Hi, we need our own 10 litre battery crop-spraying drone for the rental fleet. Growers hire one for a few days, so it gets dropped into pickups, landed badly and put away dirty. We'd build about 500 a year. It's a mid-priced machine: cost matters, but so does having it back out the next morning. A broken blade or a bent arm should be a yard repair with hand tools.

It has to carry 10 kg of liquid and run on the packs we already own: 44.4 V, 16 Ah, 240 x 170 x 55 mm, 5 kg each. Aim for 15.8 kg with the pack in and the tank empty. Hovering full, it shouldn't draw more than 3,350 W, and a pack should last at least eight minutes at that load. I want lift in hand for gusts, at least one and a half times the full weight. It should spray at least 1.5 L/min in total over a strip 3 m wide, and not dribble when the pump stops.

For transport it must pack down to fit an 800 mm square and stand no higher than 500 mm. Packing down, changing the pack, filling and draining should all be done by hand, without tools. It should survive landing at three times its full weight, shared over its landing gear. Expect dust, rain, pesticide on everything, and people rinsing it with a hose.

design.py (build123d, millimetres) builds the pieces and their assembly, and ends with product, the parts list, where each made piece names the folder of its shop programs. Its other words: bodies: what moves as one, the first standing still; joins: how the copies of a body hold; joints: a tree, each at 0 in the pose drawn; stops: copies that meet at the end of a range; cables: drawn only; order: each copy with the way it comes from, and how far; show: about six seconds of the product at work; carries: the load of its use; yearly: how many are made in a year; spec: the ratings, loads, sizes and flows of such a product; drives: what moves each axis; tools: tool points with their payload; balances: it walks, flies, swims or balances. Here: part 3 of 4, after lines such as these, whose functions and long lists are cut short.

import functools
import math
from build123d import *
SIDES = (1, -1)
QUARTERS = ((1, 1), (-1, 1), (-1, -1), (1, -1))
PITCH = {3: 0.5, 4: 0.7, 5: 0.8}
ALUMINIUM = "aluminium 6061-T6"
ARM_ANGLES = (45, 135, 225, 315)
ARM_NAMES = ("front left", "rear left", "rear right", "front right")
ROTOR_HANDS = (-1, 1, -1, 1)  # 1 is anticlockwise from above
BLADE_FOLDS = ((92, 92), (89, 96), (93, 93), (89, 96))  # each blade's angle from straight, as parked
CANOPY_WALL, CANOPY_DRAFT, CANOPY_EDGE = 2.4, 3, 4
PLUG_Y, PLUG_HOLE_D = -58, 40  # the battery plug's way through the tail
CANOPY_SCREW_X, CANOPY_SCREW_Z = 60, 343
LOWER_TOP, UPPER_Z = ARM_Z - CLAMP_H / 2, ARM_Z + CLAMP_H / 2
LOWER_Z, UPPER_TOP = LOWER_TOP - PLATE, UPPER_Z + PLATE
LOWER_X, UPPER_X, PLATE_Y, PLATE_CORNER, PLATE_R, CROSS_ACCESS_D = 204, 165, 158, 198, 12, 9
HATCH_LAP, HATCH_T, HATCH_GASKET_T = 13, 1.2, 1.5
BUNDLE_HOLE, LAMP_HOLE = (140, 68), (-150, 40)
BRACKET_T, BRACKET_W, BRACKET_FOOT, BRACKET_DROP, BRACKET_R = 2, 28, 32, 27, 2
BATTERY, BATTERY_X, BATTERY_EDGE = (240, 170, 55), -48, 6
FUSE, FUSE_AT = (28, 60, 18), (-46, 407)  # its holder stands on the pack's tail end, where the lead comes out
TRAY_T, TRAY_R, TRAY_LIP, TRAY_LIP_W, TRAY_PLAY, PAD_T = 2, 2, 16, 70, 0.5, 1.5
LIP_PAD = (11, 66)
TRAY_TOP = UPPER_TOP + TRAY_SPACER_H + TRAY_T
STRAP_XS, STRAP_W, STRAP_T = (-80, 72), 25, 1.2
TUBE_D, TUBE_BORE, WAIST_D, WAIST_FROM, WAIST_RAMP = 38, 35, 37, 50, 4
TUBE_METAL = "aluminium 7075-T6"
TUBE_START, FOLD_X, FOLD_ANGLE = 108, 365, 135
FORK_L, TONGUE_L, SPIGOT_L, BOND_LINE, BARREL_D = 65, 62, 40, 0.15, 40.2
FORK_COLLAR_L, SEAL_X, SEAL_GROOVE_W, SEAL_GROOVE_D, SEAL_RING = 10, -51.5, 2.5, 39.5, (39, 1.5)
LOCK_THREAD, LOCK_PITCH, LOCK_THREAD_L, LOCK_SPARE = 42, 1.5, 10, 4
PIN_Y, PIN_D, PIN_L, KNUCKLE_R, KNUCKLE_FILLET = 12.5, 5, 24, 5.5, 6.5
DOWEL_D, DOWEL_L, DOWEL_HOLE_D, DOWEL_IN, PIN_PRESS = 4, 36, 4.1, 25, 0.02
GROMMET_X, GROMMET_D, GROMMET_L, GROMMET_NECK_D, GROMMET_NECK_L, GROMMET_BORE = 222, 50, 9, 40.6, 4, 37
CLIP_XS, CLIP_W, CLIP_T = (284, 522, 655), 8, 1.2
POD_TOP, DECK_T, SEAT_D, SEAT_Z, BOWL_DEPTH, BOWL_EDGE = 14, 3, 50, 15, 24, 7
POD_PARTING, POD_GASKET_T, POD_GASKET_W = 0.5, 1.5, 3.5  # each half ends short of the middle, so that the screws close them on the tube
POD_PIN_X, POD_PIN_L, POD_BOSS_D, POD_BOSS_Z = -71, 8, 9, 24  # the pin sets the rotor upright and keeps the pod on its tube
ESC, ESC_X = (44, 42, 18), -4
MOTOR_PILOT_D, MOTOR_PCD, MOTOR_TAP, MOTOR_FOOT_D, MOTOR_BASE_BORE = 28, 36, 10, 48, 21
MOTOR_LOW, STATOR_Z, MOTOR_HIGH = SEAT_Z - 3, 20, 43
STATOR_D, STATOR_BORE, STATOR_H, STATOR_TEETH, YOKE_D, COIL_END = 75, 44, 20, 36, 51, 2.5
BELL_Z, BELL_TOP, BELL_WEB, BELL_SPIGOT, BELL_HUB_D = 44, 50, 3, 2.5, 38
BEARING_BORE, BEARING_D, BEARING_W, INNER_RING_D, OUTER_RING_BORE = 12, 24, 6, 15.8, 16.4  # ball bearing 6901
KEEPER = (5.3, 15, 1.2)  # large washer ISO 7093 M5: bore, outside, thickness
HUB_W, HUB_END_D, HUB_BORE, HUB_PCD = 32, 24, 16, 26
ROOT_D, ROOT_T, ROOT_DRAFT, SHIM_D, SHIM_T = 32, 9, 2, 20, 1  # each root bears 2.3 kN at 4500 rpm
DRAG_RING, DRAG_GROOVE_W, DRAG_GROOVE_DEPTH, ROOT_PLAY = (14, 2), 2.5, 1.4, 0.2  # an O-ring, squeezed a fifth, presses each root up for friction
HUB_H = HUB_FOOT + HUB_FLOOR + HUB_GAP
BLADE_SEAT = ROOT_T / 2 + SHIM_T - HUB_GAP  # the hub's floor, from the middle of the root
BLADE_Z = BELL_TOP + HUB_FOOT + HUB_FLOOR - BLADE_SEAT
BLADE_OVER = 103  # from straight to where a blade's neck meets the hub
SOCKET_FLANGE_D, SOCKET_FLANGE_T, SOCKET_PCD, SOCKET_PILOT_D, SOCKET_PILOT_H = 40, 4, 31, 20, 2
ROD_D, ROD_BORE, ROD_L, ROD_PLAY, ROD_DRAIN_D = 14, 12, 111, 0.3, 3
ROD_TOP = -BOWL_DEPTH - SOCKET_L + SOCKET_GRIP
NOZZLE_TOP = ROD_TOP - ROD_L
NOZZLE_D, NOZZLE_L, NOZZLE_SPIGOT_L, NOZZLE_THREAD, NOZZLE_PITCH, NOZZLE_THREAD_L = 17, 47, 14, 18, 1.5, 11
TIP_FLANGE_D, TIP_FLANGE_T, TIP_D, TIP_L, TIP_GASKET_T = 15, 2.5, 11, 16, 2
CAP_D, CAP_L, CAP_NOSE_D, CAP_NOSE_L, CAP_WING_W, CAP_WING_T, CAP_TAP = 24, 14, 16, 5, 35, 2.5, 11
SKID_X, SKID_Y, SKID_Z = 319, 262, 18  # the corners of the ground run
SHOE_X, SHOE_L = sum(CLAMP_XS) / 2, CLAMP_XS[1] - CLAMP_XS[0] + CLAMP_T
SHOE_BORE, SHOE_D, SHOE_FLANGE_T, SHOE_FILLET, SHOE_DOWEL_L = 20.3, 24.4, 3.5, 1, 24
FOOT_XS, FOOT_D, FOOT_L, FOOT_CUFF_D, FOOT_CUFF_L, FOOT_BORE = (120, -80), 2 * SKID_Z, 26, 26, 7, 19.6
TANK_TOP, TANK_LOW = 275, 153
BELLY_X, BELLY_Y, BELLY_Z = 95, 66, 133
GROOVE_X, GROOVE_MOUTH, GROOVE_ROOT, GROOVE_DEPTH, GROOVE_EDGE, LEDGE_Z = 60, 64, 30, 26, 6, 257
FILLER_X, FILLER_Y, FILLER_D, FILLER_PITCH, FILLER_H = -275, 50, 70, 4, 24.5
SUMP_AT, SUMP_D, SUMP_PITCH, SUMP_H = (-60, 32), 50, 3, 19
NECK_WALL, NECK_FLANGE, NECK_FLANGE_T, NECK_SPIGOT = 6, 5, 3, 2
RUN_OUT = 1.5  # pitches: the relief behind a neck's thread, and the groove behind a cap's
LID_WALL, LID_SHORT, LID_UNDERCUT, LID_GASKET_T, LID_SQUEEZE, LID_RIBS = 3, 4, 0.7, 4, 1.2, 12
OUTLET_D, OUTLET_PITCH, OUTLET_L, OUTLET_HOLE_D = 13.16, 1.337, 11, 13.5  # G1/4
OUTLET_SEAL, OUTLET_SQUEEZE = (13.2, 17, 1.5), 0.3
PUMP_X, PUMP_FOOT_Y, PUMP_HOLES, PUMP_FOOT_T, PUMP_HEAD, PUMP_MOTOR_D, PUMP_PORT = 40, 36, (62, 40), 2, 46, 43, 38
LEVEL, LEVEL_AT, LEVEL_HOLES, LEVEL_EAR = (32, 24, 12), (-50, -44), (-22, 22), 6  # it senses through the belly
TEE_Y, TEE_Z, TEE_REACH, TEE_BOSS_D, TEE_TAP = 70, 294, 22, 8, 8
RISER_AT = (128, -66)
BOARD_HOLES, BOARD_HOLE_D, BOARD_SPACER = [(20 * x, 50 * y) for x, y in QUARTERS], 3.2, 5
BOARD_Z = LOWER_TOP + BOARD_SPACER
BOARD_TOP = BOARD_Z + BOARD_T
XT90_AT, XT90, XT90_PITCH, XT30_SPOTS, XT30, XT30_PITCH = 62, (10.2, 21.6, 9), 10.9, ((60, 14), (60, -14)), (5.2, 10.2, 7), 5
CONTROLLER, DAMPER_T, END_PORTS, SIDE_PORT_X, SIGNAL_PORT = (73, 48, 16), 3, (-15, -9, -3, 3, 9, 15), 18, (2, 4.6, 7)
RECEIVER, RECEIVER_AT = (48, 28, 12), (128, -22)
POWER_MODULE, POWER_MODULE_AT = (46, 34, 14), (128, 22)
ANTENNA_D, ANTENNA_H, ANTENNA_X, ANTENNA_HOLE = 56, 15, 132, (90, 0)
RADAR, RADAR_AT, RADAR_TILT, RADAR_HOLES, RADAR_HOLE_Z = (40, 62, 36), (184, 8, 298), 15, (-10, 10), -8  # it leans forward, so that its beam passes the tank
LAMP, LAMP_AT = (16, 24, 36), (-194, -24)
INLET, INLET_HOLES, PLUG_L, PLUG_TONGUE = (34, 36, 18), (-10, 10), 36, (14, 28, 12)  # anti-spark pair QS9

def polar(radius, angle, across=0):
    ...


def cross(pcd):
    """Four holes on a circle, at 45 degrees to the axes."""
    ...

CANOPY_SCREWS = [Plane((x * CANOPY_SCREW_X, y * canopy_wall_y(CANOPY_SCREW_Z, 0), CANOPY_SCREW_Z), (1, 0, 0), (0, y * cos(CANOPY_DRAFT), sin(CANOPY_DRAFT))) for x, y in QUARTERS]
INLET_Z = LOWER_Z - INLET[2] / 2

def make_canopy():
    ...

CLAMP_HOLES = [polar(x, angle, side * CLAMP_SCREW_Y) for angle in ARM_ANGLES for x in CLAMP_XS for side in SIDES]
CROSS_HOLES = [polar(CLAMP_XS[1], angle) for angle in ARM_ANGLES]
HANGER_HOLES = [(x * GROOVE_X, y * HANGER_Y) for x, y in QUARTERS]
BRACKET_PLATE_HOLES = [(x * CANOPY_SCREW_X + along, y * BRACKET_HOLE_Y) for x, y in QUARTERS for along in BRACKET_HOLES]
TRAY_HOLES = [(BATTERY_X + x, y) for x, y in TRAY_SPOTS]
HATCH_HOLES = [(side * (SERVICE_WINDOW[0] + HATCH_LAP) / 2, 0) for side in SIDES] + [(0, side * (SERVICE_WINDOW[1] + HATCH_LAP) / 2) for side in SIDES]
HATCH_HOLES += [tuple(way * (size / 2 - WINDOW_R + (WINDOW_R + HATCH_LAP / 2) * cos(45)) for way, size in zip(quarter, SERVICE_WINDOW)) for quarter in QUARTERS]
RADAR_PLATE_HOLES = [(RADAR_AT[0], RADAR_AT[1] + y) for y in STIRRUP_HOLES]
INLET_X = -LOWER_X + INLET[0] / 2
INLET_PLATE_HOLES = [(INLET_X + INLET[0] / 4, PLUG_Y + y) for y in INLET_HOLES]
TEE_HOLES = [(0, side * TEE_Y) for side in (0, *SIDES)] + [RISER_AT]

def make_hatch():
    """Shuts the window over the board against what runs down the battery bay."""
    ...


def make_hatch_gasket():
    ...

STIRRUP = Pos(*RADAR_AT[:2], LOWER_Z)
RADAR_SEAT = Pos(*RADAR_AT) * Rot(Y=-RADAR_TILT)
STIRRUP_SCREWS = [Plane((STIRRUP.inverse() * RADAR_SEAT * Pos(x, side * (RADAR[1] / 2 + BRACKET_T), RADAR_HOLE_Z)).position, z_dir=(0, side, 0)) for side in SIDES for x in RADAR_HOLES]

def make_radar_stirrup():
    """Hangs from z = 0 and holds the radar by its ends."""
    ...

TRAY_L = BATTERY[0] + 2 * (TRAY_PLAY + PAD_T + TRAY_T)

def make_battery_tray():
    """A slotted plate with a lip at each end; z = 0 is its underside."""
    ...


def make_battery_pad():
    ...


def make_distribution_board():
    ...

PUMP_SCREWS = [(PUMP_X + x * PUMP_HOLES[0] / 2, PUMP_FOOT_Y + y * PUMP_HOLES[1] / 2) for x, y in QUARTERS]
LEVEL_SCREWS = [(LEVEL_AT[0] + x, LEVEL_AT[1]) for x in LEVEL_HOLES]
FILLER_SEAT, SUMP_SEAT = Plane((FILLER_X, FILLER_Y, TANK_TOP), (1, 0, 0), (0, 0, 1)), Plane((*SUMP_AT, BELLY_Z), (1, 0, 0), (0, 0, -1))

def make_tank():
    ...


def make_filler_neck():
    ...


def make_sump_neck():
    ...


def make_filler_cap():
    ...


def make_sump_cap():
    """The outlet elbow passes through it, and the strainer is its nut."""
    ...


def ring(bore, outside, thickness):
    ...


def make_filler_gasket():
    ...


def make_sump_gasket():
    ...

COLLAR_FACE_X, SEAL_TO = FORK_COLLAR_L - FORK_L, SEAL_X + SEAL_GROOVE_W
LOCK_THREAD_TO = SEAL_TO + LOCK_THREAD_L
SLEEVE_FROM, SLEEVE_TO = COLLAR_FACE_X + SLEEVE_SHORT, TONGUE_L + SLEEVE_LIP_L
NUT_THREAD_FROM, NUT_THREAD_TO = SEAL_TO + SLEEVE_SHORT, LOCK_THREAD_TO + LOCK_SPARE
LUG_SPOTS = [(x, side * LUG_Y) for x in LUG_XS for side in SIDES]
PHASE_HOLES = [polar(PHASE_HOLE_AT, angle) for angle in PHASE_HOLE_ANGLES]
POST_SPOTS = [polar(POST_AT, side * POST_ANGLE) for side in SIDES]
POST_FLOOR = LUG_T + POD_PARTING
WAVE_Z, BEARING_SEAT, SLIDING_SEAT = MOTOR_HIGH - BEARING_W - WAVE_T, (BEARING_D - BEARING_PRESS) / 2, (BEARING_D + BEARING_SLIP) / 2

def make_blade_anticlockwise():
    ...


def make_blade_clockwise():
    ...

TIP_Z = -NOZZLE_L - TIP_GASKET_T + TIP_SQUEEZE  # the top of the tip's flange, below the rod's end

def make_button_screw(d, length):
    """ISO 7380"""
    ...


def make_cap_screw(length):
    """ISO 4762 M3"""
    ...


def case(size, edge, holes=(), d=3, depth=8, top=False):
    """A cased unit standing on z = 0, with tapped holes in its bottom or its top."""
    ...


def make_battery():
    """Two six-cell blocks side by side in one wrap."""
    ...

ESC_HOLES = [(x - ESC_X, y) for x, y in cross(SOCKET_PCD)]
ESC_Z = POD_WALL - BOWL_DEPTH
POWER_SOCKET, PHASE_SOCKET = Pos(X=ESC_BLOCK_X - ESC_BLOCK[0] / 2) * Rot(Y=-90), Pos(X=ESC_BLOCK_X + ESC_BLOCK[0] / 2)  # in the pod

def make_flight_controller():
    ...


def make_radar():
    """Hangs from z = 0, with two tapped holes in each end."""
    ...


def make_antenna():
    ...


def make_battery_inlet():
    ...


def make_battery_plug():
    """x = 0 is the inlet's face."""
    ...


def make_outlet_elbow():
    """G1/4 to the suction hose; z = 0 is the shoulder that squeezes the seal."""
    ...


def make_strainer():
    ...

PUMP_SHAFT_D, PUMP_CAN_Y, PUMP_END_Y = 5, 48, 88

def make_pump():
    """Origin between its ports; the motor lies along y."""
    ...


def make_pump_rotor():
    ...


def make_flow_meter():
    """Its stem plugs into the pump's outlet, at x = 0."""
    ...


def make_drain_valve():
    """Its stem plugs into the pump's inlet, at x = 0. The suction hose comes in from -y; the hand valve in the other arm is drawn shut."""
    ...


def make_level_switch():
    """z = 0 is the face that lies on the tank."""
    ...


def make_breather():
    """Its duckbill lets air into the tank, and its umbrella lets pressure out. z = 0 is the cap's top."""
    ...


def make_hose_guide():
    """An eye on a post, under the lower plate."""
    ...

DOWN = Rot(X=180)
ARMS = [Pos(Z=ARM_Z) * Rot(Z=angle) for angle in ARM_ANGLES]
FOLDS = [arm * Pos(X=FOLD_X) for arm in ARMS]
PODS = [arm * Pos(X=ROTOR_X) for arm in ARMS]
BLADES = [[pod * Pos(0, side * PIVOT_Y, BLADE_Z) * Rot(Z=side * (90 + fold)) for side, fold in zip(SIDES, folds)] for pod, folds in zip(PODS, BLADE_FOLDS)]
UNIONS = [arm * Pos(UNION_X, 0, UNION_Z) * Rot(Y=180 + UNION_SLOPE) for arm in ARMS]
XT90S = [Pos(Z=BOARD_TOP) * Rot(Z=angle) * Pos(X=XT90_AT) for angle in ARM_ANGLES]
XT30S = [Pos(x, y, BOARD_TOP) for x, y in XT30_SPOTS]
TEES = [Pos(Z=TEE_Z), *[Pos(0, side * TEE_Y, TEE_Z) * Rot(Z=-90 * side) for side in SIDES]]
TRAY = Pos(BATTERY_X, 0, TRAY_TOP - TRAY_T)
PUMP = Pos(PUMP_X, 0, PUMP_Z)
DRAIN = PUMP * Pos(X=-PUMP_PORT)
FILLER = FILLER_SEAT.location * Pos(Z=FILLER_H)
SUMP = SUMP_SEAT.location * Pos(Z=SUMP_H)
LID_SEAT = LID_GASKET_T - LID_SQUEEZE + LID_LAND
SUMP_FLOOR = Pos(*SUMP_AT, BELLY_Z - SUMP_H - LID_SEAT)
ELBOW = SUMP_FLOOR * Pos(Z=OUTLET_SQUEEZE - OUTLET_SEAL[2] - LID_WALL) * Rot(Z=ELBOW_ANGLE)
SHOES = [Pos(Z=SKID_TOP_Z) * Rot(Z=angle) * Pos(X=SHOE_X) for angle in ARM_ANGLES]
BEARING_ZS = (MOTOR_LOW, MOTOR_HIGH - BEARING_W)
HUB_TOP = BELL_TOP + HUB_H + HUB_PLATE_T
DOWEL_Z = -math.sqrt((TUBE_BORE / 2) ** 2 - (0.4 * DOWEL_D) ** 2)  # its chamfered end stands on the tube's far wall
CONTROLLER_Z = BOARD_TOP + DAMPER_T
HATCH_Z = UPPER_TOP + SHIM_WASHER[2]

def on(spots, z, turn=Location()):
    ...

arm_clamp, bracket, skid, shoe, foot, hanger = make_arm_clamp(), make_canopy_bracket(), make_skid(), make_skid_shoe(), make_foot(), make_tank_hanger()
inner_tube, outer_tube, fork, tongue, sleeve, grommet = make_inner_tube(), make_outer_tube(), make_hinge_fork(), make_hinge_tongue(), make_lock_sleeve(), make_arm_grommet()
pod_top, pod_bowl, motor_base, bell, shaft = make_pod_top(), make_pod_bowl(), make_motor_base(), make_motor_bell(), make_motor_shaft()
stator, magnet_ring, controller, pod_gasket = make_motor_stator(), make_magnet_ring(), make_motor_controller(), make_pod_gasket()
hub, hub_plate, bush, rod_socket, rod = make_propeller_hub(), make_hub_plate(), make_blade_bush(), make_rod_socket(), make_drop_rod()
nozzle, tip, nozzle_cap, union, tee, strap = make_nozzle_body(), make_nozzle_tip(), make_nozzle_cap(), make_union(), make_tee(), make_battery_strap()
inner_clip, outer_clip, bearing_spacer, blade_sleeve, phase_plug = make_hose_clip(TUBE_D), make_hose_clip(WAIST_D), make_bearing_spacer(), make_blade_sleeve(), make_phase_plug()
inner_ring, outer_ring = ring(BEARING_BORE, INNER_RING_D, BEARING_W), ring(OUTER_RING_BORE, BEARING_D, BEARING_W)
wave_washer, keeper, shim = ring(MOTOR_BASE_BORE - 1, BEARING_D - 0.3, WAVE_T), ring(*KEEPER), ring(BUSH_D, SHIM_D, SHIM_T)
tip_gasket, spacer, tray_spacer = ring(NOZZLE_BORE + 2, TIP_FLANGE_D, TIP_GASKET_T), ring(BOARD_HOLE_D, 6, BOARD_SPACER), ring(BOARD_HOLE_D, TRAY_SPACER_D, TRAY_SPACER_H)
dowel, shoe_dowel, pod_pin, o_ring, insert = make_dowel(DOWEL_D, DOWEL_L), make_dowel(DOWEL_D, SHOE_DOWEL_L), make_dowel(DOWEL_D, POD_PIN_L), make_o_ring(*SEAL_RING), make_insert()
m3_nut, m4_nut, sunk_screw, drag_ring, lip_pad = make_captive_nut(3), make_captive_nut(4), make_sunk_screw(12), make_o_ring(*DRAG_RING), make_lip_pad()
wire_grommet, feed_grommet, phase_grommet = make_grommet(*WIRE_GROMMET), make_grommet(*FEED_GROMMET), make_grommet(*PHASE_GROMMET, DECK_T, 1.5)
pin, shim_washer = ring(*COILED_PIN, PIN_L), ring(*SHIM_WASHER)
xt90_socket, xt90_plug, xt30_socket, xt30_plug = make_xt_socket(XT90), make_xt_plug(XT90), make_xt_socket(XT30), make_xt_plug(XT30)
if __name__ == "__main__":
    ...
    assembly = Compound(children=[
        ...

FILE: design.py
        *[place * make_button_screw(4, 30) for place in on(CLAMP_HOLES[::2], UPPER_TOP)],  # Pinch screw
        *[place * make_button_screw(4, 8) for place in on(CROSS_HOLES, UPPER_Z)],  # Cross screw
        Pos(Z=HATCH_Z) * make_hatch(),  # Hatch-1
        Pos(Z=(UPPER_TOP + HATCH_Z - HATCH_GASKET_T) / 2) * make_hatch_gasket(),  # Hatch gasket-1
        *[place * shim_washer for place in on(HATCH_HOLES, UPPER_TOP)],  # Hatch shim
        *[place * m3_nut for place in on(HATCH_HOLES, UPPER_Z, DOWN)],  # Hatch nut
        *[place * make_button_screw(3, 6) for place in on(HATCH_HOLES, HATCH_Z + HATCH_T)],  # Hatch screw
        Location() * make_canopy(),  # Canopy-1
        *[Pos(X=x * CANOPY_SCREW_X) * Rot(Z=90 - 90 * y) * bracket for x, y in QUARTERS],  # Canopy bracket
        *[place * m4_nut for place in on(BRACKET_PLATE_HOLES, UPPER_Z - BRACKET_T, DOWN)],  # Bracket nut
        *[plane.offset(-CANOPY_WALL - BRACKET_T).location * DOWN * m4_nut for plane in CANOPY_SCREWS],  # Canopy nut
        *[place * make_button_screw(4, 8) for place in on(BRACKET_PLATE_HOLES, UPPER_TOP)],  # Bracket screw
        *[plane.location * make_button_screw(4, 8) for plane in CANOPY_SCREWS],  # Canopy screw
        TRAY * make_battery_tray(),  # Battery tray-1
        *[place * tray_spacer for place in on(TRAY_HOLES, UPPER_TOP)],  # Tray spacer
        *[place * m3_nut for place in on(TRAY_HOLES, UPPER_Z, DOWN)],  # Tray nut
        *[place * sunk_screw for place in on(TRAY_HOLES, TRAY_TOP)],  # Tray screw
        *[TRAY * Pos(side * (TRAY_L / 2 - TRAY_T), 0, TRAY_LIP - LIP_PAD[0] / 2) * Rot(Y=-90 * side) * lip_pad for side in SIDES],  # Lip pad
        TRAY * Pos(Z=TRAY_T) * make_battery_pad(),  # Battery pad-1
        TRAY * Pos(Z=TRAY_T + PAD_T) * make_battery(),  # Battery-1
        Pos(BATTERY_X - BATTERY[0] / 2, *FUSE_AT) * Rot(Y=-90) * case(FUSE, 3),  # Main fuse-1
        *[TRAY * Pos(X=x) * strap for x in STRAP_XS],  # Battery strap
        Pos(INLET_X, PLUG_Y, LOWER_Z - INLET[2]) * make_battery_inlet(),  # Battery inlet-1
        Pos(-LOWER_X, PLUG_Y, INLET_Z) * make_battery_plug(),  # Battery plug-1
        *[place * make_button_screw(3, 8) for place in on(INLET_PLATE_HOLES, LOWER_TOP)],  # Inlet screw
        Pos(Z=BOARD_Z) * make_distribution_board(),  # Distribution board-1
        *[place * spacer for place in on(BOARD_HOLES, LOWER_TOP)],  # Board spacer
        *[place * make_button_screw(3, 12) for place in on(BOARD_HOLES, BOARD_TOP)],  # Board screw
        *[place * m3_nut for place in on(BOARD_HOLES, LOWER_Z, DOWN)],  # Board nut
        *[place * xt90_socket for place in XT90S],  # Motor socket
        *[place * Pos(Z=XT90[2]) * xt90_plug for place in XT90S],  # Motor plug
        *[place * xt30_socket for place in XT30S],  # Accessory socket
        *[place * Pos(Z=XT30[2]) * xt30_plug for place in XT30S],  # Accessory plug
        Pos(Z=BOARD_TOP) * case((CONTROLLER[0] - 8, CONTROLLER[1] - 8, DAMPER_T), 3),  # Damping tape-1
        Pos(Z=CONTROLLER_Z) * make_flight_controller(),  # Flight controller-1
        Pos(*RECEIVER_AT, LOWER_TOP) * case(RECEIVER, 2),  # Receiver-1
        Pos(*POWER_MODULE_AT, LOWER_TOP) * case(POWER_MODULE, 2),  # Power module-1
        Pos(ANTENNA_X, 0, UPPER_TOP) * make_antenna(),  # Satellite antenna-1
        RADAR_SEAT * make_radar(),  # Radar-1
        STIRRUP * make_radar_stirrup(),  # Radar stirrup-1
        *[STIRRUP * plane.location * make_button_screw(3, 8) for plane in STIRRUP_SCREWS],  # Radar screw
        *[place * m3_nut for place in on(RADAR_PLATE_HOLES, LOWER_Z - BRACKET_T, DOWN)],  # Stirrup nut
        *[place * make_button_screw(3, 8) for place in on(RADAR_PLATE_HOLES, LOWER_TOP)],  # Stirrup screw
        Pos(*LAMP_AT, LOWER_Z - LAMP[2]) * case(LAMP, 3, top=True),  # Status lamp-1
        *[Rot(Z=turn) * skid for turn in (0, 180)],  # Skid
        *[place * shoe for place in SHOES],  # Skid shoe
        *[place * Pos(Y=SHOE_DOWEL_L / 2) * Rot(X=90) * shoe_dowel for place in SHOES],  # Shoe dowel
        *[place * make_button_screw(4, 14) for place in on(CLAMP_HOLES, LOWER_Z - SHOE_FLANGE_T, DOWN)],  # Skid screw
        *[Pos(x, side * SKID_Y, SKID_Z) * Rot(Y=90) * foot for side in SIDES for x in FOOT_XS],  # Foot
        Location() * make_tank(),  # Tank-1
        *[place * hanger for place in on(HANGER_HOLES, LEDGE_Z)],  # Tank hanger
        *[place * make_button_screw(5, 12) for place in on(HANGER_HOLES, LOWER_TOP)],  # Hanger screw
        *[place * keeper for place in on(HANGER_HOLES, LEDGE_Z, DOWN)],  # Tank washer
        *[place * make_button_screw(5, 12) for place in on(HANGER_HOLES, LEDGE_Z - KEEPER[2], DOWN)],  # Tank screw
        FILLER_SEAT.location * make_filler_neck(),  # Filler neck-1
        SUMP_SEAT.location * make_sump_neck(),  # Sump neck-1
        FILLER * make_filler_gasket(),  # Filler gasket-1
        FILLER * Pos(Z=LID_SEAT) * make_filler_cap(),  # Filler cap-1
        SUMP * make_sump_gasket(),  # Sump gasket-1
        SUMP * Pos(Z=LID_SEAT) * make_sump_cap(),  # Sump cap-1
        FILLER * Pos(Z=LID_SEAT + LID_WALL) * make_breather(),  # Breather-1
        SUMP_FLOOR * make_strainer(),  # Strainer-1
        ELBOW * ring(*OUTLET_SEAL),  # Outlet seal-1
        ELBOW * make_outlet_elbow(),  # Outlet elbow-1
        Pos(*LEVEL_AT, BELLY_Z) * DOWN * make_level_switch(),  # Level switch-1
        *[place * insert for place in on(LEVEL_SCREWS, BELLY_Z, DOWN)],  # Level insert
        *[place * make_button_screw(4, 8) for place in on(LEVEL_SCREWS, BELLY_Z - PUMP_FOOT_T, DOWN)],  # Level screw
        *[place * insert for place in on(PUMP_SCREWS, BELLY_Z, DOWN)],  # Pump insert
        PUMP * make_pump(),  # Pump-1
        PUMP * make_pump_rotor(),  # Pump rotor-1
        *[place * make_button_screw(4, 8) for place in on(PUMP_SCREWS, BELLY_Z - PUMP_FOOT_T, DOWN)],  # Pump screw
        PUMP * Pos(X=PUMP_PORT) * make_flow_meter(),  # Flow meter-1
        DRAIN * make_drain_valve(),  # Drain valve-1
        *[place * tee for place in TEES],  # Tee
        Pos(*RISER_AT, TEE_Z) * make_hose_guide(),  # Hose guide-1
        *[place * make_button_screw(3, 8) for place in on(TEE_HOLES, LOWER_TOP)],  # Tee screw
        *[arm * Pos(X=TUBE_START) * inner_tube for arm in ARMS],  # Inner tube
        *[arm * Pos(X=GROMMET_X) * Rot(Y=90) * grommet for arm in ARMS],  # Arm grommet
        *[fold * fork for fold in FOLDS],  # Hinge fork
        *[fold * Pos(-FORK_L - DOWEL_IN, 0, DOWEL_Z) * dowel for fold in FOLDS],  # Fork dowel
        *[fold * Pos(X=SEAL_X + SEAL_GROOVE_W / 2) * Rot(Y=90) * o_ring for fold in FOLDS],  # Lock O-ring
        *[fold * Pos(0, PIN_Y, -PIN_L / 2) * pin for fold in FOLDS],  # Hinge pin
        *[fold * Rot(Y=180) * tongue for fold in FOLDS],  # Hinge tongue
        *[fold * Pos(TONGUE_L + DOWEL_IN, 0, DOWEL_Z) * dowel for fold in FOLDS],  # Tongue dowel
        *[fold * sleeve for fold in FOLDS],  # Lock sleeve
        *[fold * Pos(X=TONGUE_L) * outer_tube for fold in FOLDS],  # Outer tube
        *[arm * Pos(X=CLIP_XS[0]) * inner_clip for arm in ARMS],  # Hose clip
        *[arm * Pos(X=x) * outer_clip for arm in ARMS for x in CLIP_XS[1:]],  # Outer hose clip
        *[pod * pod_top for pod in PODS],  # Pod top
        *[pod * Pos(POD_PIN_X, 0, POD_BOSS_Z - POD_PIN_L) * pod_pin for pod in PODS],  # Pod pin
        *[pod * place * phase_grommet for pod in PODS for place in on(PHASE_HOLES, POD_TOP)],  # Phase grommet
        *[pod * DOWN * pod_bowl for pod in PODS],  # Pod bowl
        *[pod * Pos(Z=-POD_GASKET_T / 2) * pod_gasket for pod in PODS],  # Pod gasket
        *[pod * place * shim_washer for pod in PODS for place in on(POST_SPOTS, -POD_PARTING)],  # Post shim
        *[pod * place * make_cap_screw(14) for pod in PODS for place in on(LUG_SPOTS + POST_SPOTS, -POST_FLOOR, DOWN)],  # Pod screw
        *[pod * Pos(ESC_X, 0, ESC_Z) * controller for pod in PODS],  # Motor controller
        *[pod * POWER_SOCKET * xt90_plug for pod in PODS],  # Controller plug
        *[pod * PHASE_SOCKET * phase_plug for pod in PODS],  # Phase plug
        *[pod * motor_base for pod in PODS],  # Motor base
        *[pod * place * make_button_screw(4, 12) for pod in PODS for place in on(cross(MOTOR_PCD), POD_TOP - DECK_T, DOWN)],  # Motor screw
        *[pod * stator for pod in PODS],  # Motor stator
        *[pod * Pos(Z=z) * outer_ring for pod in PODS for z in BEARING_ZS],  # Bearing outer ring
        *[pod * Pos(Z=z) * inner_ring for pod in PODS for z in BEARING_ZS],  # Bearing inner ring
        *[pod * Pos(Z=MOTOR_LOW + BEARING_W) * bearing_spacer for pod in PODS],  # Bearing spacer
        *[pod * Pos(Z=WAVE_Z) * wave_washer for pod in PODS],  # Wave washer
        *[pod * shaft for pod in PODS],  # Motor shaft
        *[pod * Pos(Z=MOTOR_LOW) * DOWN * keeper for pod in PODS],  # Shaft washer
        *[pod * Pos(Z=MOTOR_LOW - KEEPER[2]) * DOWN * make_button_screw(5, 12) for pod in PODS],  # Shaft screw
        *[pod * bell for pod in PODS],  # Motor bell
        *[pod * magnet_ring for pod in PODS],  # Magnet ring
        *[pod * Pos(Z=BELL_TOP) * hub for pod in PODS],  # Propeller hub
        *[pod * Pos(Z=BELL_TOP + HUB_H) * hub_plate for pod in PODS],  # Hub plate
        *[pod * place * make_cap_screw(30) for pod in PODS for place in on(cross(HUB_PCD), HUB_TOP)],  # Hub screw
        *[place * Pos(Z=BLADE_SEAT) * bush for pair in BLADES for place in pair],  # Blade bush
        *[place * Pos(Z=BLADE_SEAT + (ROOT_PLAY - DRAG_GROOVE_DEPTH) / 2) * drag_ring for pair in BLADES for place in pair],  # Blade O-ring
        *[place * Pos(Z=z) * shim for pair in BLADES for place in pair for z in (-ROOT_T / 2 - SHIM_T, ROOT_T / 2)],  # Blade washer
        *[place * Pos(Z=HUB_TOP - BLADE_Z) * make_button_screw(5, 10) for pair in BLADES for place in pair],  # Blade screw
        *[place * blade_sleeve for pair in BLADES for place in pair],  # Blade sleeve
        *[place * make_blade_clockwise() for pair, hand in zip(BLADES, ROTOR_HANDS) if hand < 0 for place in pair],  # Blade clockwise
        *[place * make_blade_anticlockwise() for pair, hand in zip(BLADES, ROTOR_HANDS) if hand > 0 for place in pair],  # Blade anticlockwise
        *[pod * Pos(Z=-BOWL_DEPTH) * rod_socket for pod in PODS],  # Rod socket
        *[pod * place * make_button_screw(3, 12) for pod in PODS for place in on(cross(SOCKET_PCD), -BOWL_DEPTH - SOCKET_FLANGE_T, DOWN)],  # Socket screw
        *[pod * Pos(Z=ROD_TOP) * rod for pod in PODS],  # Drop rod
        *[pod * Pos(Z=NOZZLE_TOP) * nozzle for pod in PODS],  # Nozzle body

        *[pod * Pos(ROD_D / 2, 0, NOZZLE_TOP + NOZZLE_SPIGOT_L / 2) * Rot(Y=90) * make_button_screw(3, 10) for pod in PODS],  # Nozzle screw
        *[pod * Pos(Z=NOZZLE_TOP - NOZZLE_L - TIP_GASKET_T) * tip_gasket for pod in PODS],  # Tip gasket
        *[pod * Pos(Z=NOZZLE_TOP + TIP_Z) * Rot(Z=-angle) * tip for pod, angle in zip(PODS, ARM_ANGLES)],  # Nozzle tip
        *[pod * Pos(Z=NOZZLE_TOP + TIP_Z - TIP_FLANGE_T) * nozzle_cap for pod in PODS],  # Nozzle cap
        *[place * union for place in UNIONS],  # Hose union
    ])


# ---------------------------------------------------------------- the product

def copies(name, count, k=0):
    """The names of the k-th set of so many copies."""
    return [f"{name}-{k * count + n + 1}" for n in range(count)]


def of_arm(k, *names):
    """An arm's copies of these pieces; a pair gives a piece and how many of it an arm has."""
    return [copy for name in names for copy in (copies(*name, k) if isinstance(name, tuple) else copies(name, 1, k))]


def blades_of(k):
    return copies("Blade clockwise" if ROTOR_HANDS[k] < 0 else "Blade anticlockwise", 2, k // 2)


def at(place, *point):
    return [round(v, 3) for v in (place * Pos(*point)).position]


def along(place, *way):
    return [round(v, 6) for v in ((place * Pos(*way)).position - place.position).normalized()]


def made(folder, material, finish, **more):
    return {"folder": folder, "material": material, "finish": finish, **more}


def unit(name, grams, finish="black plastic", material="PC-ABS", **more):
    return {"bought": name, "grams": grams, "finish": finish, "material": material, **more}


def fastener(name):
    return {"bought": name, "finish": "blackened steel", "material": "stainless steel 304"}


def thread(male, d, pitch, start, end):
    return {"male": male, "d": d, "pitch": pitch, "from": list(start), "to": list(end)}


def tapped(holes, start, end):
    return [thread(False, 3, PITCH[3], (x, y, start), (x, y, end)) for x, y in holes]


BLACK_ANODISED, CLEAR_ANODISED = "#1c1c1e anodised", "aluminium"
PUMP_NAME, MOTOR_NAME = "brushless motor 44 V (100 V surge) 60 W with controller and diaphragm pump head, 5 L/min, relief valve 5 bar", "frameless outrunner motor 75 x 20, 120 rpm/V, 44 V 3200 W"

pieces = {
    "Lower plate": made("lower_plate", ALUMINIUM, BLACK_ANODISED),
    "Upper plate": made("upper_plate", ALUMINIUM, BLACK_ANODISED),
    "Hatch": made("hatch", "aluminium 5052-H32", BLACK_ANODISED),
    "Hatch gasket": made("hatch_gasket", "foam", "black foam"),
    "Radar stirrup": made("radar_stirrup", "aluminium 5052-H32", BLACK_ANODISED),
    "Arm clamp": made("arm_clamp", ALUMINIUM, BLACK_ANODISED),
    "Canopy": made("canopy", "ASA", "#1f7ad8 plastic"),
    "Canopy bracket": made("canopy_bracket", "aluminium 5052-H32", CLEAR_ANODISED),
    "Battery tray": made("battery_tray", "aluminium 5052-H32", BLACK_ANODISED),
    "Battery pad": made("battery_pad", "rubber EPDM", "black rubber"),
    "Lip pad": made("lip_pad", "rubber EPDM", "black rubber"),
    "Distribution board": made("distribution_board", "FR4", "black plastic"),
    "Skid": made("skid", "aluminium 6063-T6", "black paint"),
    "Skid shoe": made("skid_shoe", "aluminium 6063-T6", BLACK_ANODISED),
    "Foot": made("foot", "rubber EPDM", "black rubber"),
    "Tank": made("tank", "HDPE", "#e6e1cf plastic"),
    "Filler neck": made("filler_neck", "HDPE", "#e6e1cf plastic", threads=[thread(True, FILLER_D, FILLER_PITCH, (0, 0, FILLER_H), (0, 0, NECK_FLANGE_T + RUN_OUT * FILLER_PITCH))]),
    "Sump neck": made("sump_neck", "HDPE", "#e6e1cf plastic", threads=[thread(True, SUMP_D, SUMP_PITCH, (0, 0, SUMP_H), (0, 0, NECK_FLANGE_T + RUN_OUT * SUMP_PITCH))]),
    "Tank hanger": made("tank_hanger", ALUMINIUM, BLACK_ANODISED),
    "Filler cap": made("filler_cap", "PP", "black plastic", threads=[thread(False, FILLER_D, FILLER_PITCH, (0, 0, LID_SHORT - FILLER_H), (0, 0, -RUN_OUT * FILLER_PITCH))]),
    "Sump cap": made("sump_cap", "PP", "white plastic", threads=[thread(False, SUMP_D, SUMP_PITCH, (0, 0, LID_SHORT - SUMP_H), (0, 0, -RUN_OUT * SUMP_PITCH))]),
    "Filler gasket": made("filler_gasket", "foam", "black foam"),
    "Sump gasket": made("sump_gasket", "foam", "black foam"),
    "Inner tube": made("inner_tube", TUBE_METAL, BLACK_ANODISED),
    "Outer tube": made("outer_tube", TUBE_METAL, BLACK_ANODISED),
    "Arm grommet": made("arm_grommet", "rubber EPDM", "black rubber"),
    "Hinge fork": made("hinge_fork", ALUMINIUM, CLEAR_ANODISED, threads=[thread(True, LOCK_THREAD, LOCK_PITCH, (LOCK_THREAD_TO, 0, 0), (SEAL_TO, 0, 0))]),
    "Hinge tongue": made("hinge_tongue", ALUMINIUM, CLEAR_ANODISED),
    "Lock sleeve": made("lock_sleeve", ALUMINIUM, CLEAR_ANODISED, threads=[thread(False, LOCK_THREAD, LOCK_PITCH, (NUT_THREAD_FROM, 0, 0), (NUT_THREAD_TO, 0, 0))]),
    "Pod top": made("pod_top", "aluminium A380", "black paint"),
    "Pod bowl": made("pod_bowl", "aluminium A380", "black paint"),
    "Pod gasket": made("pod_gasket", "foam", "black foam"),
    "Motor base": made("motor_base", ALUMINIUM, BLACK_ANODISED),
    "Motor bell": made("motor_bell", ALUMINIUM, BLACK_ANODISED),
    "Motor shaft": made("motor_shaft", "stainless steel 303", "stainless steel"),
    "Bearing spacer": made("bearing_spacer", "stainless steel 303", "stainless steel"),
    "Propeller hub": made("propeller_hub", ALUMINIUM, BLACK_ANODISED),
    "Hub plate": made("hub_plate", ALUMINIUM, BLACK_ANODISED),
    "Blade bush": made("blade_bush", "stainless steel 303", "stainless steel"),
    "Blade sleeve": made("blade_sleeve", "brass C360", "brass"),
    "Blade clockwise": made("blade_clockwise", "PA6-GF30", "#3a3c3f plastic"),
    "Blade anticlockwise": made("blade_anticlockwise", "PA6-GF30", "#3a3c3f plastic"),
    "Rod socket": made("rod_socket", "PA6-GF30", "black plastic"),
    "Drop rod": made("drop_rod", ALUMINIUM, BLACK_ANODISED),
    "Nozzle cap": made("nozzle_cap", "acetal (POM)", "#2f50c8 plastic", threads=[thread(False, NOZZLE_THREAD, NOZZLE_PITCH, (0, 0, CAP_L), (0, 0, CAP_L - CAP_TAP))]),
    "Battery": unit("lithium polymer battery 12S 44.4 V 16 Ah 20C, with protection board and thermistor", 5000, "#222325 plastic"),
    "Battery strap": unit("hook-and-loop strap 25 x 600 with buckle", 14, "#3c3c3c fabric", "fabric", flexible=True),
    "Main fuse": unit("bolt-down slow fuse 200 A, 70 V, in a sealed holder", 40, "black plastic", "PA6 V0"),
    "Battery inlet": unit("anti-spark socket QS9, 160 A, 350 A peak", 34, "black plastic", "PA6 V0", threads=tapped([(INLET[0] / 4, y) for y in INLET_HOLES], INLET[2], INLET[2] - 8)),
    "Battery plug": unit("anti-spark plug QS9, 160 A, 350 A peak", 32, "black plastic", "PA6 V0"),
    "Motor socket": unit("XT90 board socket, 45 A, 90 A peak", 7, "yellow plastic", "PA6 V0"),
    **{name: unit("XT90 plug, 45 A, 90 A peak", 7, "yellow plastic", "PA6 V0") for name in ("Motor plug", "Controller plug")},
    "Phase plug": unit("keyed three-pole plug with 4.5 mm contacts, 45 A, 90 A peak", 8, "black plastic", "PA6 V0"),
    "Accessory socket": unit("XT30 board socket, 15 A", 1, "yellow plastic", "PA6 V0"),
    "Accessory plug": unit("XT30 plug, 15 A", 1, "yellow plastic", "PA6 V0"),
    "Damping tape": unit("double-sided damping foam tape 3 mm", 2, "grey foam", "foam"),
    "Flight controller": unit("sealed flight controller for sprayers with inertial unit and barometer, 5 V 3 W", 87, BLACK_ANODISED, ALUMINIUM),
    "Receiver": unit("radio receiver 2.4 GHz, 5 V 0.5 W", 18),
    "Power module": unit("potted power module 44 V (100 V surge) to 5 V 3 A, with battery voltage sensing", 41, BLACK_ANODISED, ALUMINIUM),
    "Satellite antenna": unit("satellite receiver with compass, 5 V 0.5 W", 45),
    "Radar": unit("height radar 24 GHz, 5 V 1.5 W", 85, threads=[thread(False, 3, PITCH[3], *[(x, side * (RADAR[1] / 2 - depth), RADAR_HOLE_Z) for depth in (0, 8)]) for side in SIDES for x in RADAR_HOLES]),
    "Status lamp": unit("status lamp module, 5 V 0.3 W", 14, "white plastic", "PC"),
    "Motor controller": unit("potted brushless motor controller 44 V (to 61 V, 100 V surge) 80 A", 80, "#303030 plastic", ALUMINIUM, threads=tapped(ESC_HOLES, 0, 8)),
    "Motor stator": unit(MOTOR_NAME, 320, "copper", "copper"),
    "Magnet ring": unit(MOTOR_NAME, 135, "black paint", "mild steel S235"),
    "Bearing outer ring": {"bought": "BEARING 6901"},
    "Bearing inner ring": {"bought": "BEARING 6901"},
    "Wave washer": unit("wave washer 20 x 23.7, free height 1.2", 0.2, "stainless steel", "stainless spring steel 301", flexible=True),
    "Shaft washer": unit("large washer ISO 7093 M5", 1.5, "stainless steel", "stainless steel 304"),
    "Tank washer": unit("large washer ISO 7093 M5", 1.5, "blackened steel", "stainless steel 304"),
    "Blade washer": unit("acetal washer 8 x 20 x 1", 0.4, "#404040 plastic", "acetal (POM)"),
    "Blade O-ring": {"bought": "ORING 14x2", "material": "rubber EPDM"},
    "Pump": unit(PUMP_NAME, 300, material="PA6-GF30"),
    "Pump rotor": unit(PUMP_NAME, 85, "stainless steel", "stainless steel 303"),
    "Flow meter": unit("turbine flow meter 0.3 to 6 L/min, 5 V, 8 mm stem", 30, "white plastic", "acetal (POM)"),
    "Drain valve": unit("push-fit tee 12 mm with plug-in stem, and a quarter-turn hand valve in one arm", 30, material="acetal (POM)"),
    "Level switch": unit("capacitive level switch 5 V, for the outside of a plastic tank", 14, material="ABS"),
    "Feed grommet": unit("cable grommet 9 x 12 for a 2 mm wall", 0.6, "black rubber", "rubber EPDM"),
    "Wire grommet": unit("cable grommet 7 x 10 for a 2 mm wall", 0.5, "black rubber", "rubber EPDM"),
    "Bundle grommet": unit("cable grommet 16 x 20 for a 2 mm wall", 1.5, "black rubber", "rubber EPDM"),
    "Phase grommet": unit("sealing grommet 5 x 8 for a 3 mm wall", 0.3, "black rubber", "silicone"),
    "Breather": unit("two-way breather valve, duckbill and umbrella, opening at 5 mbar each way, for a 5 mm hole", 0.6, "black rubber", "rubber FKM"),
    "Outlet seal": unit("flat seal G1/4, 13.2 x 17 x 1.5", 0.3, "black rubber", "rubber FKM"),
    "Hose guide": unit("nylon cable clamp 8 mm with M3 post", 2, material="PA6", threads=tapped([(0, 0)], LOWER_Z - TEE_Z, LOWER_Z - TEE_Z - TEE_TAP)),
    "Strainer": unit("suction strainer G1/4, 24 x 32, 50 mesh", 5, "stainless steel", "PP", threads=[thread(False, OUTLET_D, OUTLET_PITCH, (0, 0, 0), (0, 0, OUTLET_L - LID_WALL))]),
    "Outlet elbow": unit("push-fit swivel elbow G1/4 to 12 mm hose", 20, material="acetal (POM)", threads=[thread(True, OUTLET_D, OUTLET_PITCH, (0, 0, OUTLET_L), (0, 0, 0))]),
    "Tee": unit("push-fit tee 8 mm with M3 mounting boss", 9, material="acetal (POM)", threads=tapped([(0, 0)], LOWER_Z - TEE_Z, LOWER_Z - TEE_Z - TEE_TAP)),
    "Hose union": unit("push-fit reducing union 8 to 6 mm", 5, material="acetal (POM)"),
    **{name: unit(f"nylon hose clip for {tube} mm tube and 8 mm hose", 2, material="PA6", flexible=True) for name, tube in (("Hose clip", TUBE_D), ("Outer hose clip", WAIST_D))},
    "Nozzle body": unit("nozzle body with diaphragm anti-drip valve, 6 mm push-fit, stud with M3 insert", 24, material="PA6-GF30",
                        threads=[thread(True, NOZZLE_THREAD, NOZZLE_PITCH, (0, 0, -NOZZLE_L), (0, 0, NOZZLE_THREAD_L - NOZZLE_L)),
                                 thread(False, 3, PITCH[3], *[(side * (ROD_BORE - ROD_PLAY) / 2, 0, NOZZLE_SPIGOT_L / 2) for side in SIDES])]),
    "Nozzle tip": unit("flat-fan tip 110 degrees, size 015", 2, "#2f50c8 plastic", "acetal (POM)"),
    "Tip gasket": unit("nozzle gasket 6 x 15 x 2", 0.5, "black rubber", "rubber FKM"),
    "Board spacer": unit("nylon spacer 3.2 x 6 x 5", 0.1, "white plastic", "PA6"),
    **{name: unit("shim washer DIN 988, 3 x 6 x 1", 0.2, "stainless steel", "stainless steel 304") for name in ("Post shim", "Hatch shim")},
    "Tray spacer": unit("aluminium spacer 3.2 x 8 x 5", 0.6, CLEAR_ANODISED, ALUMINIUM),
    **{name: {"bought": "INSERT M4x6"} for name in ("Pump insert", "Level insert")},
    "Lock O-ring": {"bought": "ORING 39x1.5", "material": "rubber NBR"},
    "Hinge pin": unit("coiled spring pin ISO 8750 5 x 24", 2.4, "stainless steel", "stainless steel 420"),
    **{name: {"bought": "ISO2338 4x36", "material": "stainless steel 303"} for name in ("Fork dowel", "Tongue dowel")},
    "Pod pin": {"bought": "ISO2338 4x8", "material": "stainless steel 303"},
    "Shoe dowel": {"bought": "ISO2338 4x24", "material": "stainless steel 303"},
    **{name: {"bought": "CLINCH M3"} for name in ("Board nut", "Tray nut", "Hatch nut", "Stirrup nut")},
    **{name: {"bought": "CLINCH M4"} for name in ("Bracket nut", "Canopy nut")},
    "Tray screw": fastener("ISO10642 M3x12"),
    "Canopy screw": {"bought": "ISO7380 M4x8", "finish": "stainless steel", "material": "stainless steel 304"},
    "Pod screw": fastener("ISO4762 M3x14"),
    "Hub screw": fastener("ISO4762 M3x30"),
    **{name: fastener("ISO7380 " + size) for size, names in {
        "M3x6": ("Hatch screw",), "M3x8": ("Inlet screw", "Radar screw", "Stirrup screw", "Tee screw"), "M3x10": ("Nozzle screw",), "M3x12": ("Socket screw", "Board screw"),
        "M4x8": ("Bracket screw", "Pump screw", "Level screw", "Cross screw"), "M4x10": ("Upper plate screw",), "M4x12": ("Motor screw",), "M4x14": ("Skid screw",), "M4x30": ("Pinch screw",),
        "M5x10": ("Blade screw",), "M5x12": ("Hanger screw", "Tank screw", "Shaft screw")}.items() for name in names},
}

UP, BELOW, AHEAD, ASTERN = [0, 0, 1], [0, 0, -1], [1, 0, 0], [-1, 0, 0]
LOCK_TRAVEL = CLIP_XS[1] - CLIP_W / 2 - FOLD_X - SLEEVE_TO
LOCK_TURNS = 360 * LOCK_TRAVEL / LOCK_PITCH


def put(names, way=None, travel=0, **more):
    step = {"put": [names] if isinstance(names, str) else names, **more}
    return {**step, "from": way, "travel": travel} if way else step


bodies = {"frame": ["Lower plate-1"], "pump rotor": ["Pump rotor-1"]}
joints = [{"name": "pump", "type": "hinge", "on": "frame", "moves": "pump rotor", "at": at(PUMP, 0, PUMP_CAN_Y, 0), "axis": [0, 1, 0]}]
drives = [{"joint": "pump", "by": ["Pump-1", "Pump rotor-1"], "rated": 0.15, "peak": 0.3, "speed": 18000}]
stops, bracket_steps, arm_steps, propeller_steps = [], [], [], []
LOCKED_SCREWS = (("Hub screw", 4, "Motor bell"), ("Shaft screw", 1, "Motor shaft"), ("Motor screw", 4, "Motor base"), ("Pod screw", 6, "Pod top"))  # set with threadlocker, as are the blade screws
LOWER_GROMMETS = ["Bundle grommet-1", "Wire grommet-1", *copies("Feed grommet", 2)]
# Pads and avionics are stuck on with foam tape, the necks are spin-welded, and the tank's knurled inserts are set in hot
joins = [*[[pad, "Battery tray-1", "glue"] for pad in ["Battery pad-1", *copies("Lip pad", 2)]], ["Breather-1", "Filler cap-1", "press"],
         *[[grommet, "Lower plate-1", "press"] for grommet in LOWER_GROMMETS], ["Wire grommet-2", "Upper plate-1", "press"],
         *[[nut, host, "press"] for name, count, host in (("Hatch nut", 8, "Upper plate-1"), ("Stirrup nut", 2, "Radar stirrup-1"), ("Level insert", 2, "Tank-1")) for nut in copies(name, count)],
         ["Damping tape-1", "Distribution board-1", "glue"], ["Flight controller-1", "Damping tape-1", "glue"], ["Receiver-1", "Lower plate-1", "glue"],
         ["Power module-1", "Lower plate-1", "glue"], ["Status lamp-1", "Lower plate-1", "glue"], ["Satellite antenna-1", "Upper plate-1", "glue"], ["Battery plug-1", "Battery inlet-1", "press"], ["Main fuse-1", "Battery-1", "glue"],
         ["Filler neck-1", "Tank-1", "weld"], ["Sump neck-1", "Tank-1", "weld"], ["Flow meter-1", "Pump-1", "press"], ["Drain valve-1", "Pump-1", "press"],
         *[[strap, held, "tie"] for strap in copies("Battery strap", 2) for held in ("Battery-1", "Battery tray-1")],
         *[[f"Accessory {a}-{n}", b.format(n), how] for n in (1, 2) for a, b, how in (("socket", "Distribution board-1", "solder"), ("plug", "Accessory socket-{}", "press"))]]

for k, name in enumerate(ARM_NAMES):
    n, fold, pod, out = k + 1, FOLDS[k], PODS[k], along(ARMS[k], 1, 0, 0)
    inward = [-v for v in out]
    clamps, outer_rings, inner_rings = copies("Arm clamp", 2, k), copies("Bearing outer ring", 2, k), copies("Bearing inner ring", 2, k)
    clips, washers, bushes, inlays = of_arm(k, "Hose clip", ("Outer hose clip", 2)), copies("Blade washer", 4, k), copies("Blade bush", 2, k), copies("Blade sleeve", 2, k)
    bodies[f"arm {name}"] = clips[1:] + outer_rings + of_arm(k, "Hinge tongue", "Tongue dowel", "Outer tube", "Pod top", "Pod pin", "Pod bowl", "Pod gasket", ("Post shim", 2), ("Pod screw", 6), ("Phase grommet", 3),
                                                             "Motor controller", "Controller plug", "Phase plug", "Motor base", ("Motor screw", 4), "Motor stator", "Wave washer",
                                                             "Rod socket", ("Socket screw", 4), "Drop rod", "Nozzle body", "Nozzle screw", "Tip gasket", "Nozzle tip", "Nozzle cap", "Hose union")
    bodies[f"sleeve {name}"] = of_arm(k, "Lock sleeve")
    bodies[f"rotor {name}"] = inner_rings + washers + of_arm(k, "Motor shaft", "Bearing spacer", "Shaft washer", "Shaft screw", "Motor bell", "Magnet ring", "Propeller hub", "Hub plate", ("Hub screw", 4), ("Blade bush", 2), ("Blade O-ring", 2), ("Blade screw", 2))
    joints += [{"name": f"fold {name}", "type": "hinge", "on": "frame", "moves": f"arm {name}", "at": at(fold, 0, PIN_Y, 0), "axis": UP, "range": [0, FOLD_ANGLE], "after": {f"lock {name}": LOCK_TURNS},
                "holds_by": [f"Hinge pin-{n}", f"Hinge tongue-{n}"]},
               {"name": f"lock {name}", "type": "screw", "on": f"arm {name}", "moves": f"sleeve {name}", "at": at(fold, 0, 0, 0), "axis": out, "pitch": LOCK_PITCH, "range": [0, LOCK_TURNS], "comes_out": True},
               {"name": f"rotor {name}", "type": "hinge", "on": f"arm {name}", "moves": f"rotor {name}", "at": at(pod, 0, 0, STATOR_Z + STATOR_H / 2), "axis": [0, 0, ROTOR_HANDS[k]]}]
    stops += [{"joint": f"fold {name}", "at": end, "between": [f"Hinge tongue-{n}", f"Hinge fork-{n}"]} for end in (0, FOLD_ANGLE)]
    drives += [{"joint": f"rotor {name}", "by": [f"Motor stator-{n}", f"Magnet ring-{n}"], "rated": 3.5, "peak": 6, "speed": 27000}]  # 44 A and 75 A in the windings; 4500 rpm takes 41 V
    for j, (side, parked, copy) in enumerate(zip(SIDES, BLADE_FOLDS[k], blades_of(k))):
        bodies[f"blade {j + 1} {name}"] = [copy, inlays[j]]
        joins += [[copy, inlays[j], "overmould"], [bushes[j], f"Propeller hub-{n}", "press"], [copies("Blade screw", 2, k)[j], bushes[j], "glue"]]
        joints += [{"name": f"blade {j + 1} {name}", "type": "hinge", "on": f"rotor {name}", "moves": f"blade {j + 1} {name}", "at": at(BLADES[k][j], 0, 0, 0), "axis": [0, 0, -side],
                    "range": [0, parked + BLADE_OVER], "holds_by": [washers[2 * j + 1], copy]}]
    joins += [*[[clamp, f"Inner tube-{n}", "clamp"] for clamp in clamps], [f"Pod top-{n}", f"Outer tube-{n}", "clamp"], [f"Pod bowl-{n}", f"Outer tube-{n}", "clamp"],
              [f"Skid shoe-{n}", f"Skid-{k // 2 + 1}", "glue"], [f"Shoe dowel-{n}", f"Skid shoe-{n}", "press"], [f"Foot-{n}", f"Skid-{k // 2 + 1}", "press"], [f"Arm grommet-{n}", f"Inner tube-{n}", "press"],
              [clips[0], f"Inner tube-{n}", "clamp"], *[[clip, f"Outer tube-{n}", "clamp"] for clip in clips[1:]],
              [f"Hinge fork-{n}", f"Inner tube-{n}", "glue"], [f"Hinge tongue-{n}", f"Outer tube-{n}", "glue"], [f"Fork dowel-{n}", f"Hinge fork-{n}", "press"],
              [f"Tongue dowel-{n}", f"Hinge tongue-{n}", "press"], [f"Hinge pin-{n}", f"Hinge fork-{n}", "press"],
              [f"Motor stator-{n}", f"Motor base-{n}", "glue"], [f"Magnet ring-{n}", f"Motor bell-{n}", "glue"], [f"Motor shaft-{n}", f"Motor bell-{n}", "press"],
              [outer_rings[0], f"Motor base-{n}", "press"], *[[inner, f"Motor shaft-{n}", "press"] for inner in inner_rings],
              [f"Drop rod-{n}", f"Rod socket-{n}", "glue"], [f"Pod pin-{n}", f"Pod top-{n}", "press"], *[[plug, f"Motor controller-{n}", "press"] for plug in of_arm(k, "Controller plug", "Phase plug")],
              *[[grommet, f"Pod top-{n}", "press"] for grommet in copies("Phase grommet", 3, k)], *[[nut, f"Canopy bracket-{n}", "press"] for nut in of_arm(k, ("Bracket nut", 2), "Canopy nut")],
              [f"Board nut-{n}", "Lower plate-1", "press"], [f"Tray nut-{n}", "Upper plate-1", "press"],
              [f"Pump insert-{n}", "Tank-1", "press"], [f"Motor socket-{n}", "Distribution board-1", "solder"], [f"Motor plug-{n}", f"Motor socket-{n}", "press"]]
    joins += [[outer_rings[1], f"Wave washer-{n}", "rests"], [f"Wave washer-{n}", f"Motor base-{n}", "rests"]]  # the ring slides in its seat, and its balls hold it down on the washer
    joins += [[screw, f"{host}-{n}", "glue"] for screws, count, host in LOCKED_SCREWS for screw in copies(screws, count, k)]
    bracket_steps += [{"group": f"bracket {n}", "steps": [put(f"Canopy bracket-{n}"), put(copies("Bracket nut", 2, k), BELOW, 3), put(f"Canopy nut-{n}", list(-CANOPY_SCREWS[k].z_dir), 3)]}]
    arm_steps.append([
        {"group": f"lid {n}", "steps": [put(f"Pod top-{n}"), put(f"Pod pin-{n}", UP, 10), put(copies("Phase grommet", 3, k), UP, 10)]},
        # Each bearing is pressed by the ring that is tight: the upper one on the bare shaft, the lower one backed from below while the shaft goes in.
        {"group": f"bell {n}", "steps": [put(f"Motor bell-{n}"), put(f"Motor shaft-{n}", UP, 45), put([outer_rings[1], inner_rings[1]], BELOW, 35), put(f"Bearing spacer-{n}", BELOW, 30), put(f"Magnet ring-{n}", BELOW, 35)]},
        {"group": f"motor {n}", "steps": [put(f"Motor base-{n}"), put([outer_rings[0], inner_rings[0]], BELOW, 10), put(f"Wave washer-{n}", UP, 10), put(f"Motor stator-{n}", UP, 30),
                                         put(f"@bell {n}", UP, 40), put(f"Shaft washer-{n}", BELOW, 5), put(f"Shaft screw-{n}", BELOW, 15), put(f"@lid {n}", BELOW, 40), put(copies("Motor screw", 4, k), BELOW, 30)]},
        {"group": f"nozzle {n}", "steps": [put(f"Drop rod-{n}"), put(f"Nozzle body-{n}", BELOW, 20), put(f"Nozzle screw-{n}", out, 12), put(f"Tip gasket-{n}", BELOW, 5), put(f"Nozzle tip-{n}", BELOW, 5),
                                          put(f"Nozzle cap-{n}", BELOW, 35)]},
        # Both plugs go in with the bowl held below the pod top: the phase plug with the bowl tilted open, then the power plug on the slack of its pair.
        {"group": f"bowl {n}", "steps": [put(f"Pod bowl-{n}"), put(f"Motor controller-{n}", UP, 25), put(f"Rod socket-{n}", BELOW, 10), put(copies("Socket screw", 4, k), BELOW, 70), put(f"@nozzle {n}", BELOW, 35),
                                        put(f"Pod gasket-{n}", UP, 10), put(copies("Post shim", 2, k), UP, 5), put(f"Controller plug-{n}", inward, 10), put(f"Phase plug-{n}", out, 10)]},
        {"group": f"arm {n}", "steps": [put(f"Hinge fork-{n}"), put(f"Lock O-ring-{n}", out, 65), put(f"Inner tube-{n}", inward, 45), put(f"Fork dowel-{n}", UP, 42), put(f"Hinge tongue-{n}", out, 15), put(f"Hinge pin-{n}", UP, 35),
                                       put(f"Outer tube-{n}", out, 45), put(f"Tongue dowel-{n}", UP, 42), put(f"Lock sleeve-{n}", out, 425), put(clips[1], out, 220), put(clips[2], out, 85), put(clips[0], inward, 195),
                                       put(f"Arm grommet-{n}", inward, 130), put(clamps[1], inward, 90), put(f"Cross screw-{n}", UP, 12), put(clamps[0], inward, 20),
                                       put(f"@motor {n}", UP, 30), put(f"@bowl {n}", BELOW, 30), put(copies("Pod screw", 6, k), BELOW, 35), put(f"Hose union-{n}", BELOW, 20)]},
        put(f"@arm {n}", UP, 20)])
    propeller_steps += [  # each blade is moulded round its sleeve
        *[{"group": f"blade {2 * k + j + 1}", "steps": [put(inlay), put(copy, UP, 15)]} for j, (inlay, copy) in enumerate(zip(inlays, blades_of(k)))],
        {"group": f"propeller {n}", "steps": [put(f"Propeller hub-{n}"), put(bushes, BELOW, 25), put(copies("Blade O-ring", 2, k), UP, 20), put(washers[::2], UP, 20), *[put(f"@blade {2 * k + j}", UP, 20) for j in (1, 2)],
                                             put(washers[1::2], UP, 10), put(f"Hub plate-{n}", UP, 10), put(copies("Blade screw", 2, k), UP, 15)]},
        put(f"@propeller {n}", UP, 20), put(copies("Hub screw", 4, k), UP, 35)]

order = [
    put("Lower plate-1"), put(copies("Board nut", 4), BELOW, 5), put(LOWER_GROMMETS, UP, 10),
    *[step for side in (0, 1) for step in (
        *arm_steps[2 * side], *arm_steps[2 * side + 1],
        {"group": f"skid {side + 1}", "steps": [put(f"Skid-{side + 1}"), put(copies("Foot", 2, side), along=f"Skid-{side + 1}"),
                                               *[put(f"{piece}-{k + 1}", along(ARMS[k], *way), travel) for k in (2 * side, 2 * side + 1) for piece, way, travel in (("Skid shoe", ASTERN, SHOE_L), ("Shoe dowel", (0, 1, 0), 30))]]},
        put(f"@skid {side + 1}", BELOW, 70), put(copies("Skid screw", 8, side), BELOW, 20))],
    put(copies("Tee", 3) + ["Hose guide-1"], BELOW, 10), put(copies("Tee screw", 4), UP, 12),
    {"group": "board", "steps": [put("Distribution board-1"), put(copies("Motor socket", 4) + copies("Accessory socket", 2), UP, 10), put("Damping tape-1", UP, 10), put("Flight controller-1", UP, 10)]},
    put(copies("Board spacer", 4), UP, 10), put("@board", UP, 50), put(copies("Board screw", 4), UP, 20),
    {"group": "radar", "steps": [put("Radar stirrup-1"), put(copies("Stirrup nut", 2), BELOW, 5), put("Radar-1", BELOW, 30), *[put(copies("Radar screw", 2, k), [0, side, 0], 10) for k, side in enumerate(SIDES)]]},
    put(["Receiver-1", "Power module-1"], UP, 50), put("@radar", BELOW, 10), put(["Status lamp-1", "Battery inlet-1"], BELOW, 10), put(copies("Stirrup screw", 2) + copies("Inlet screw", 2), UP, 12),
    put(copies("Tank hanger", 4), BELOW, 10), put(copies("Hanger screw", 4), UP, 15),
    {"group": "sump", "steps": [put("Sump cap-1"), put("Sump gasket-1", UP, 20), put("Outlet seal-1", BELOW, 5), put("Outlet elbow-1", BELOW, 14), put("Strainer-1", UP, 20)]},
    {"group": "filler", "steps": [put("Filler cap-1"), put("Filler gasket-1", BELOW, 25), put("Breather-1", UP, 15)]},
    {"group": "tank", "steps": [put("Tank-1"), put("Filler neck-1", UP, 10), put("Sump neck-1", BELOW, 10), put(copies("Pump insert", 4) + copies("Level insert", 2), BELOW, 10), put("Level switch-1", BELOW, 10),
                                put(["Pump-1", "Pump rotor-1"], BELOW, 20), put(copies("Pump screw", 4) + copies("Level screw", 2), BELOW, 12), put("Flow meter-1", AHEAD, 15), put("Drain valve-1", ASTERN, 15), put("@sump", BELOW, 40), put("@filler", UP, 25)]},
    put("@tank", BELOW, 300), put(copies("Tank washer", 4), BELOW, 10), put(copies("Tank screw", 4), BELOW, 15),
    put(copies("Motor plug", 4) + copies("Accessory plug", 2), UP, 15),
    {"group": "tray", "steps": [put("Battery tray-1"), put("Battery pad-1", UP, 20), put("Lip pad-1", ASTERN, 5), put("Lip pad-2", AHEAD, 5)]},
    *bracket_steps,
    {"group": "deck", "steps": [put("Upper plate-1"), put(copies("Tray nut", 4) + copies("Hatch nut", 8), BELOW, 5), put("Wire grommet-2", UP, 10), *[put(f"@bracket {n}", BELOW, 10) for n in (1, 2, 3, 4)],
                                put(copies("Bracket screw", 8), UP, 12), put("Satellite antenna-1", UP, 10)]},
    put("@deck", UP, 40), put(copies("Upper plate screw", 8), UP, 20), put(copies("Pinch screw", 8), UP, 40),
    put("Hatch gasket-1", UP, 5), put(copies("Hatch shim", 8), UP, 5), put("Hatch-1", UP, 5), put(copies("Hatch screw", 8), UP, 10),
    put(copies("Tray spacer", 4), UP, 10), put("@tray", UP, 10), put(copies("Tray screw", 4), UP, 15),
    put("Canopy-1", UP, 110), *[put(f"Canopy screw-{k + 1}", list(plane.z_dir), 12) for k, plane in enumerate(CANOPY_SCREWS)],
    *propeller_steps,
    {"group": "pack", "steps": [put("Battery-1"), put("Main fuse-1", ASTERN, 10)]},
    put("@pack", UP, 80), put(copies("Battery strap", 2), in_place="tied"), put("Battery plug-1", ASTERN, 30),
]

# Supply rails
#   44.4 V, 75 A in loaded hover, 142 A at rated torque, 290 A for seconds: battery, sleeved 6 AWG pair, anti-spark plug (the isolator, which cuts every drive), varnished distribution board.
#     Its clamp begins at 57 V and holds 82 V; all on this rail bears 100 V.
#     Each motor controller (80 A; it draws 35 A rated, 72 A peak): an XT90 at each end of a 10 AWG pair through the arm; the stator's three leads plug into it. No brake, no encoder.
#     Pump with its own controller (1.5 A): fused XT30 and a twin lead. Power module (0.3 A): the other fused XT30.
#   5 V, 3 A: power module to flight controller, which feeds receiver, satellite antenna, radar, lamp, flow meter and level switch, each by one lead with supply and signal.
#   Commands: flight controller to each motor controller and to the pump by a signal lead. The stop is the radio's; a controller that loses its signal cuts out.
#   A 200 A slow fuse in the pack's positive lead, behind its protection board, guards the main pair; every small lead ends in a keyed plug
# Liquid: sump, strainer, suction hose, tee with the drain valve, pump, flow meter, three tees, a hose under each arm, union, tail hose beside the rod, anti-drip valve, tip.
WORLD, RED, BLACK, GREY, CLEAR_HOSE = Location(), "red rubber", "black rubber", "grey rubber", "clear"
POWER_WIRE_D, FEED_WIRE_D, BRAID_D = 5, 8, 13
PHASE_BEND_R = 3 * POWER_WIRE_D
PHASE_RUN_Z = POD_TOP - PHASE_BEND_R
FRONT_PORT_X, PORT_Z = CONTROLLER[0] / 2 - 1, CONTROLLER_Z + CONTROLLER[2] / 2
XT30_TOP, XT90_TOP = BOARD_TOP + 2 * XT30[2] + 2, BOARD_TOP + 2 * XT90[2] + 2


def route(body, place, *stations):
    """Stations of a cable on one body: a point and the way that it runs there."""
    return [[body, at(place, *station[:3]), along(place, *station[3:])] for station in stations]


def cable(d, finish, *routes):
    return {"d": d, "finish": finish, "through": [station for part in routes for station in part]}


def lead(d, finish, *stations):
    return cable(d, finish, route("frame", WORLD, *stations))


def slack(start, waves, y, z):
    """A wire snakes from side to side in the tube: this is what it gives up when the arm folds."""
    return [(start + 35 * n, y + 17 * (n % 2), z, *AHEAD) for n in range(2 * waves + 1)]


def up_front(n):
    """Leads from below rise round the tank's front edge, side by side, through the lower plate."""
    x, y = (a + b for a, b in zip(BUNDLE_HOLE, polar(5, 90 * n)))
    return [(x + 24, y, TANK_TOP - 12, *UP), (x, y, LOWER_Z - 4, *UP), (x, y, LOWER_TOP + 3, *UP), (x - 26, y - 24, PORT_Z + 10 + 2 * n, -1, -0.8, 0)]


def front_port(y):
    return [(72, y, PORT_Z + 22, *ASTERN), (FRONT_PORT_X + 4, y, PORT_Z, *ASTERN), (FRONT_PORT_X, y, PORT_Z, *ASTERN)]


def rear_port(side, y):
    """Two leads share the lamp's grommet."""
    x = LAMP_HOLE[0] + 1.6 * side
    return [(x, LAMP_HOLE[1], LOWER_Z - 2, *UP), (x, LAMP_HOLE[1], LOWER_TOP + 1, *UP), (-125, y + 15, PORT_Z + 4, 1, -0.3, 0), (-FRONT_PORT_X - 6, y, PORT_Z, *AHEAD), (-FRONT_PORT_X, y, PORT_Z, *AHEAD)]
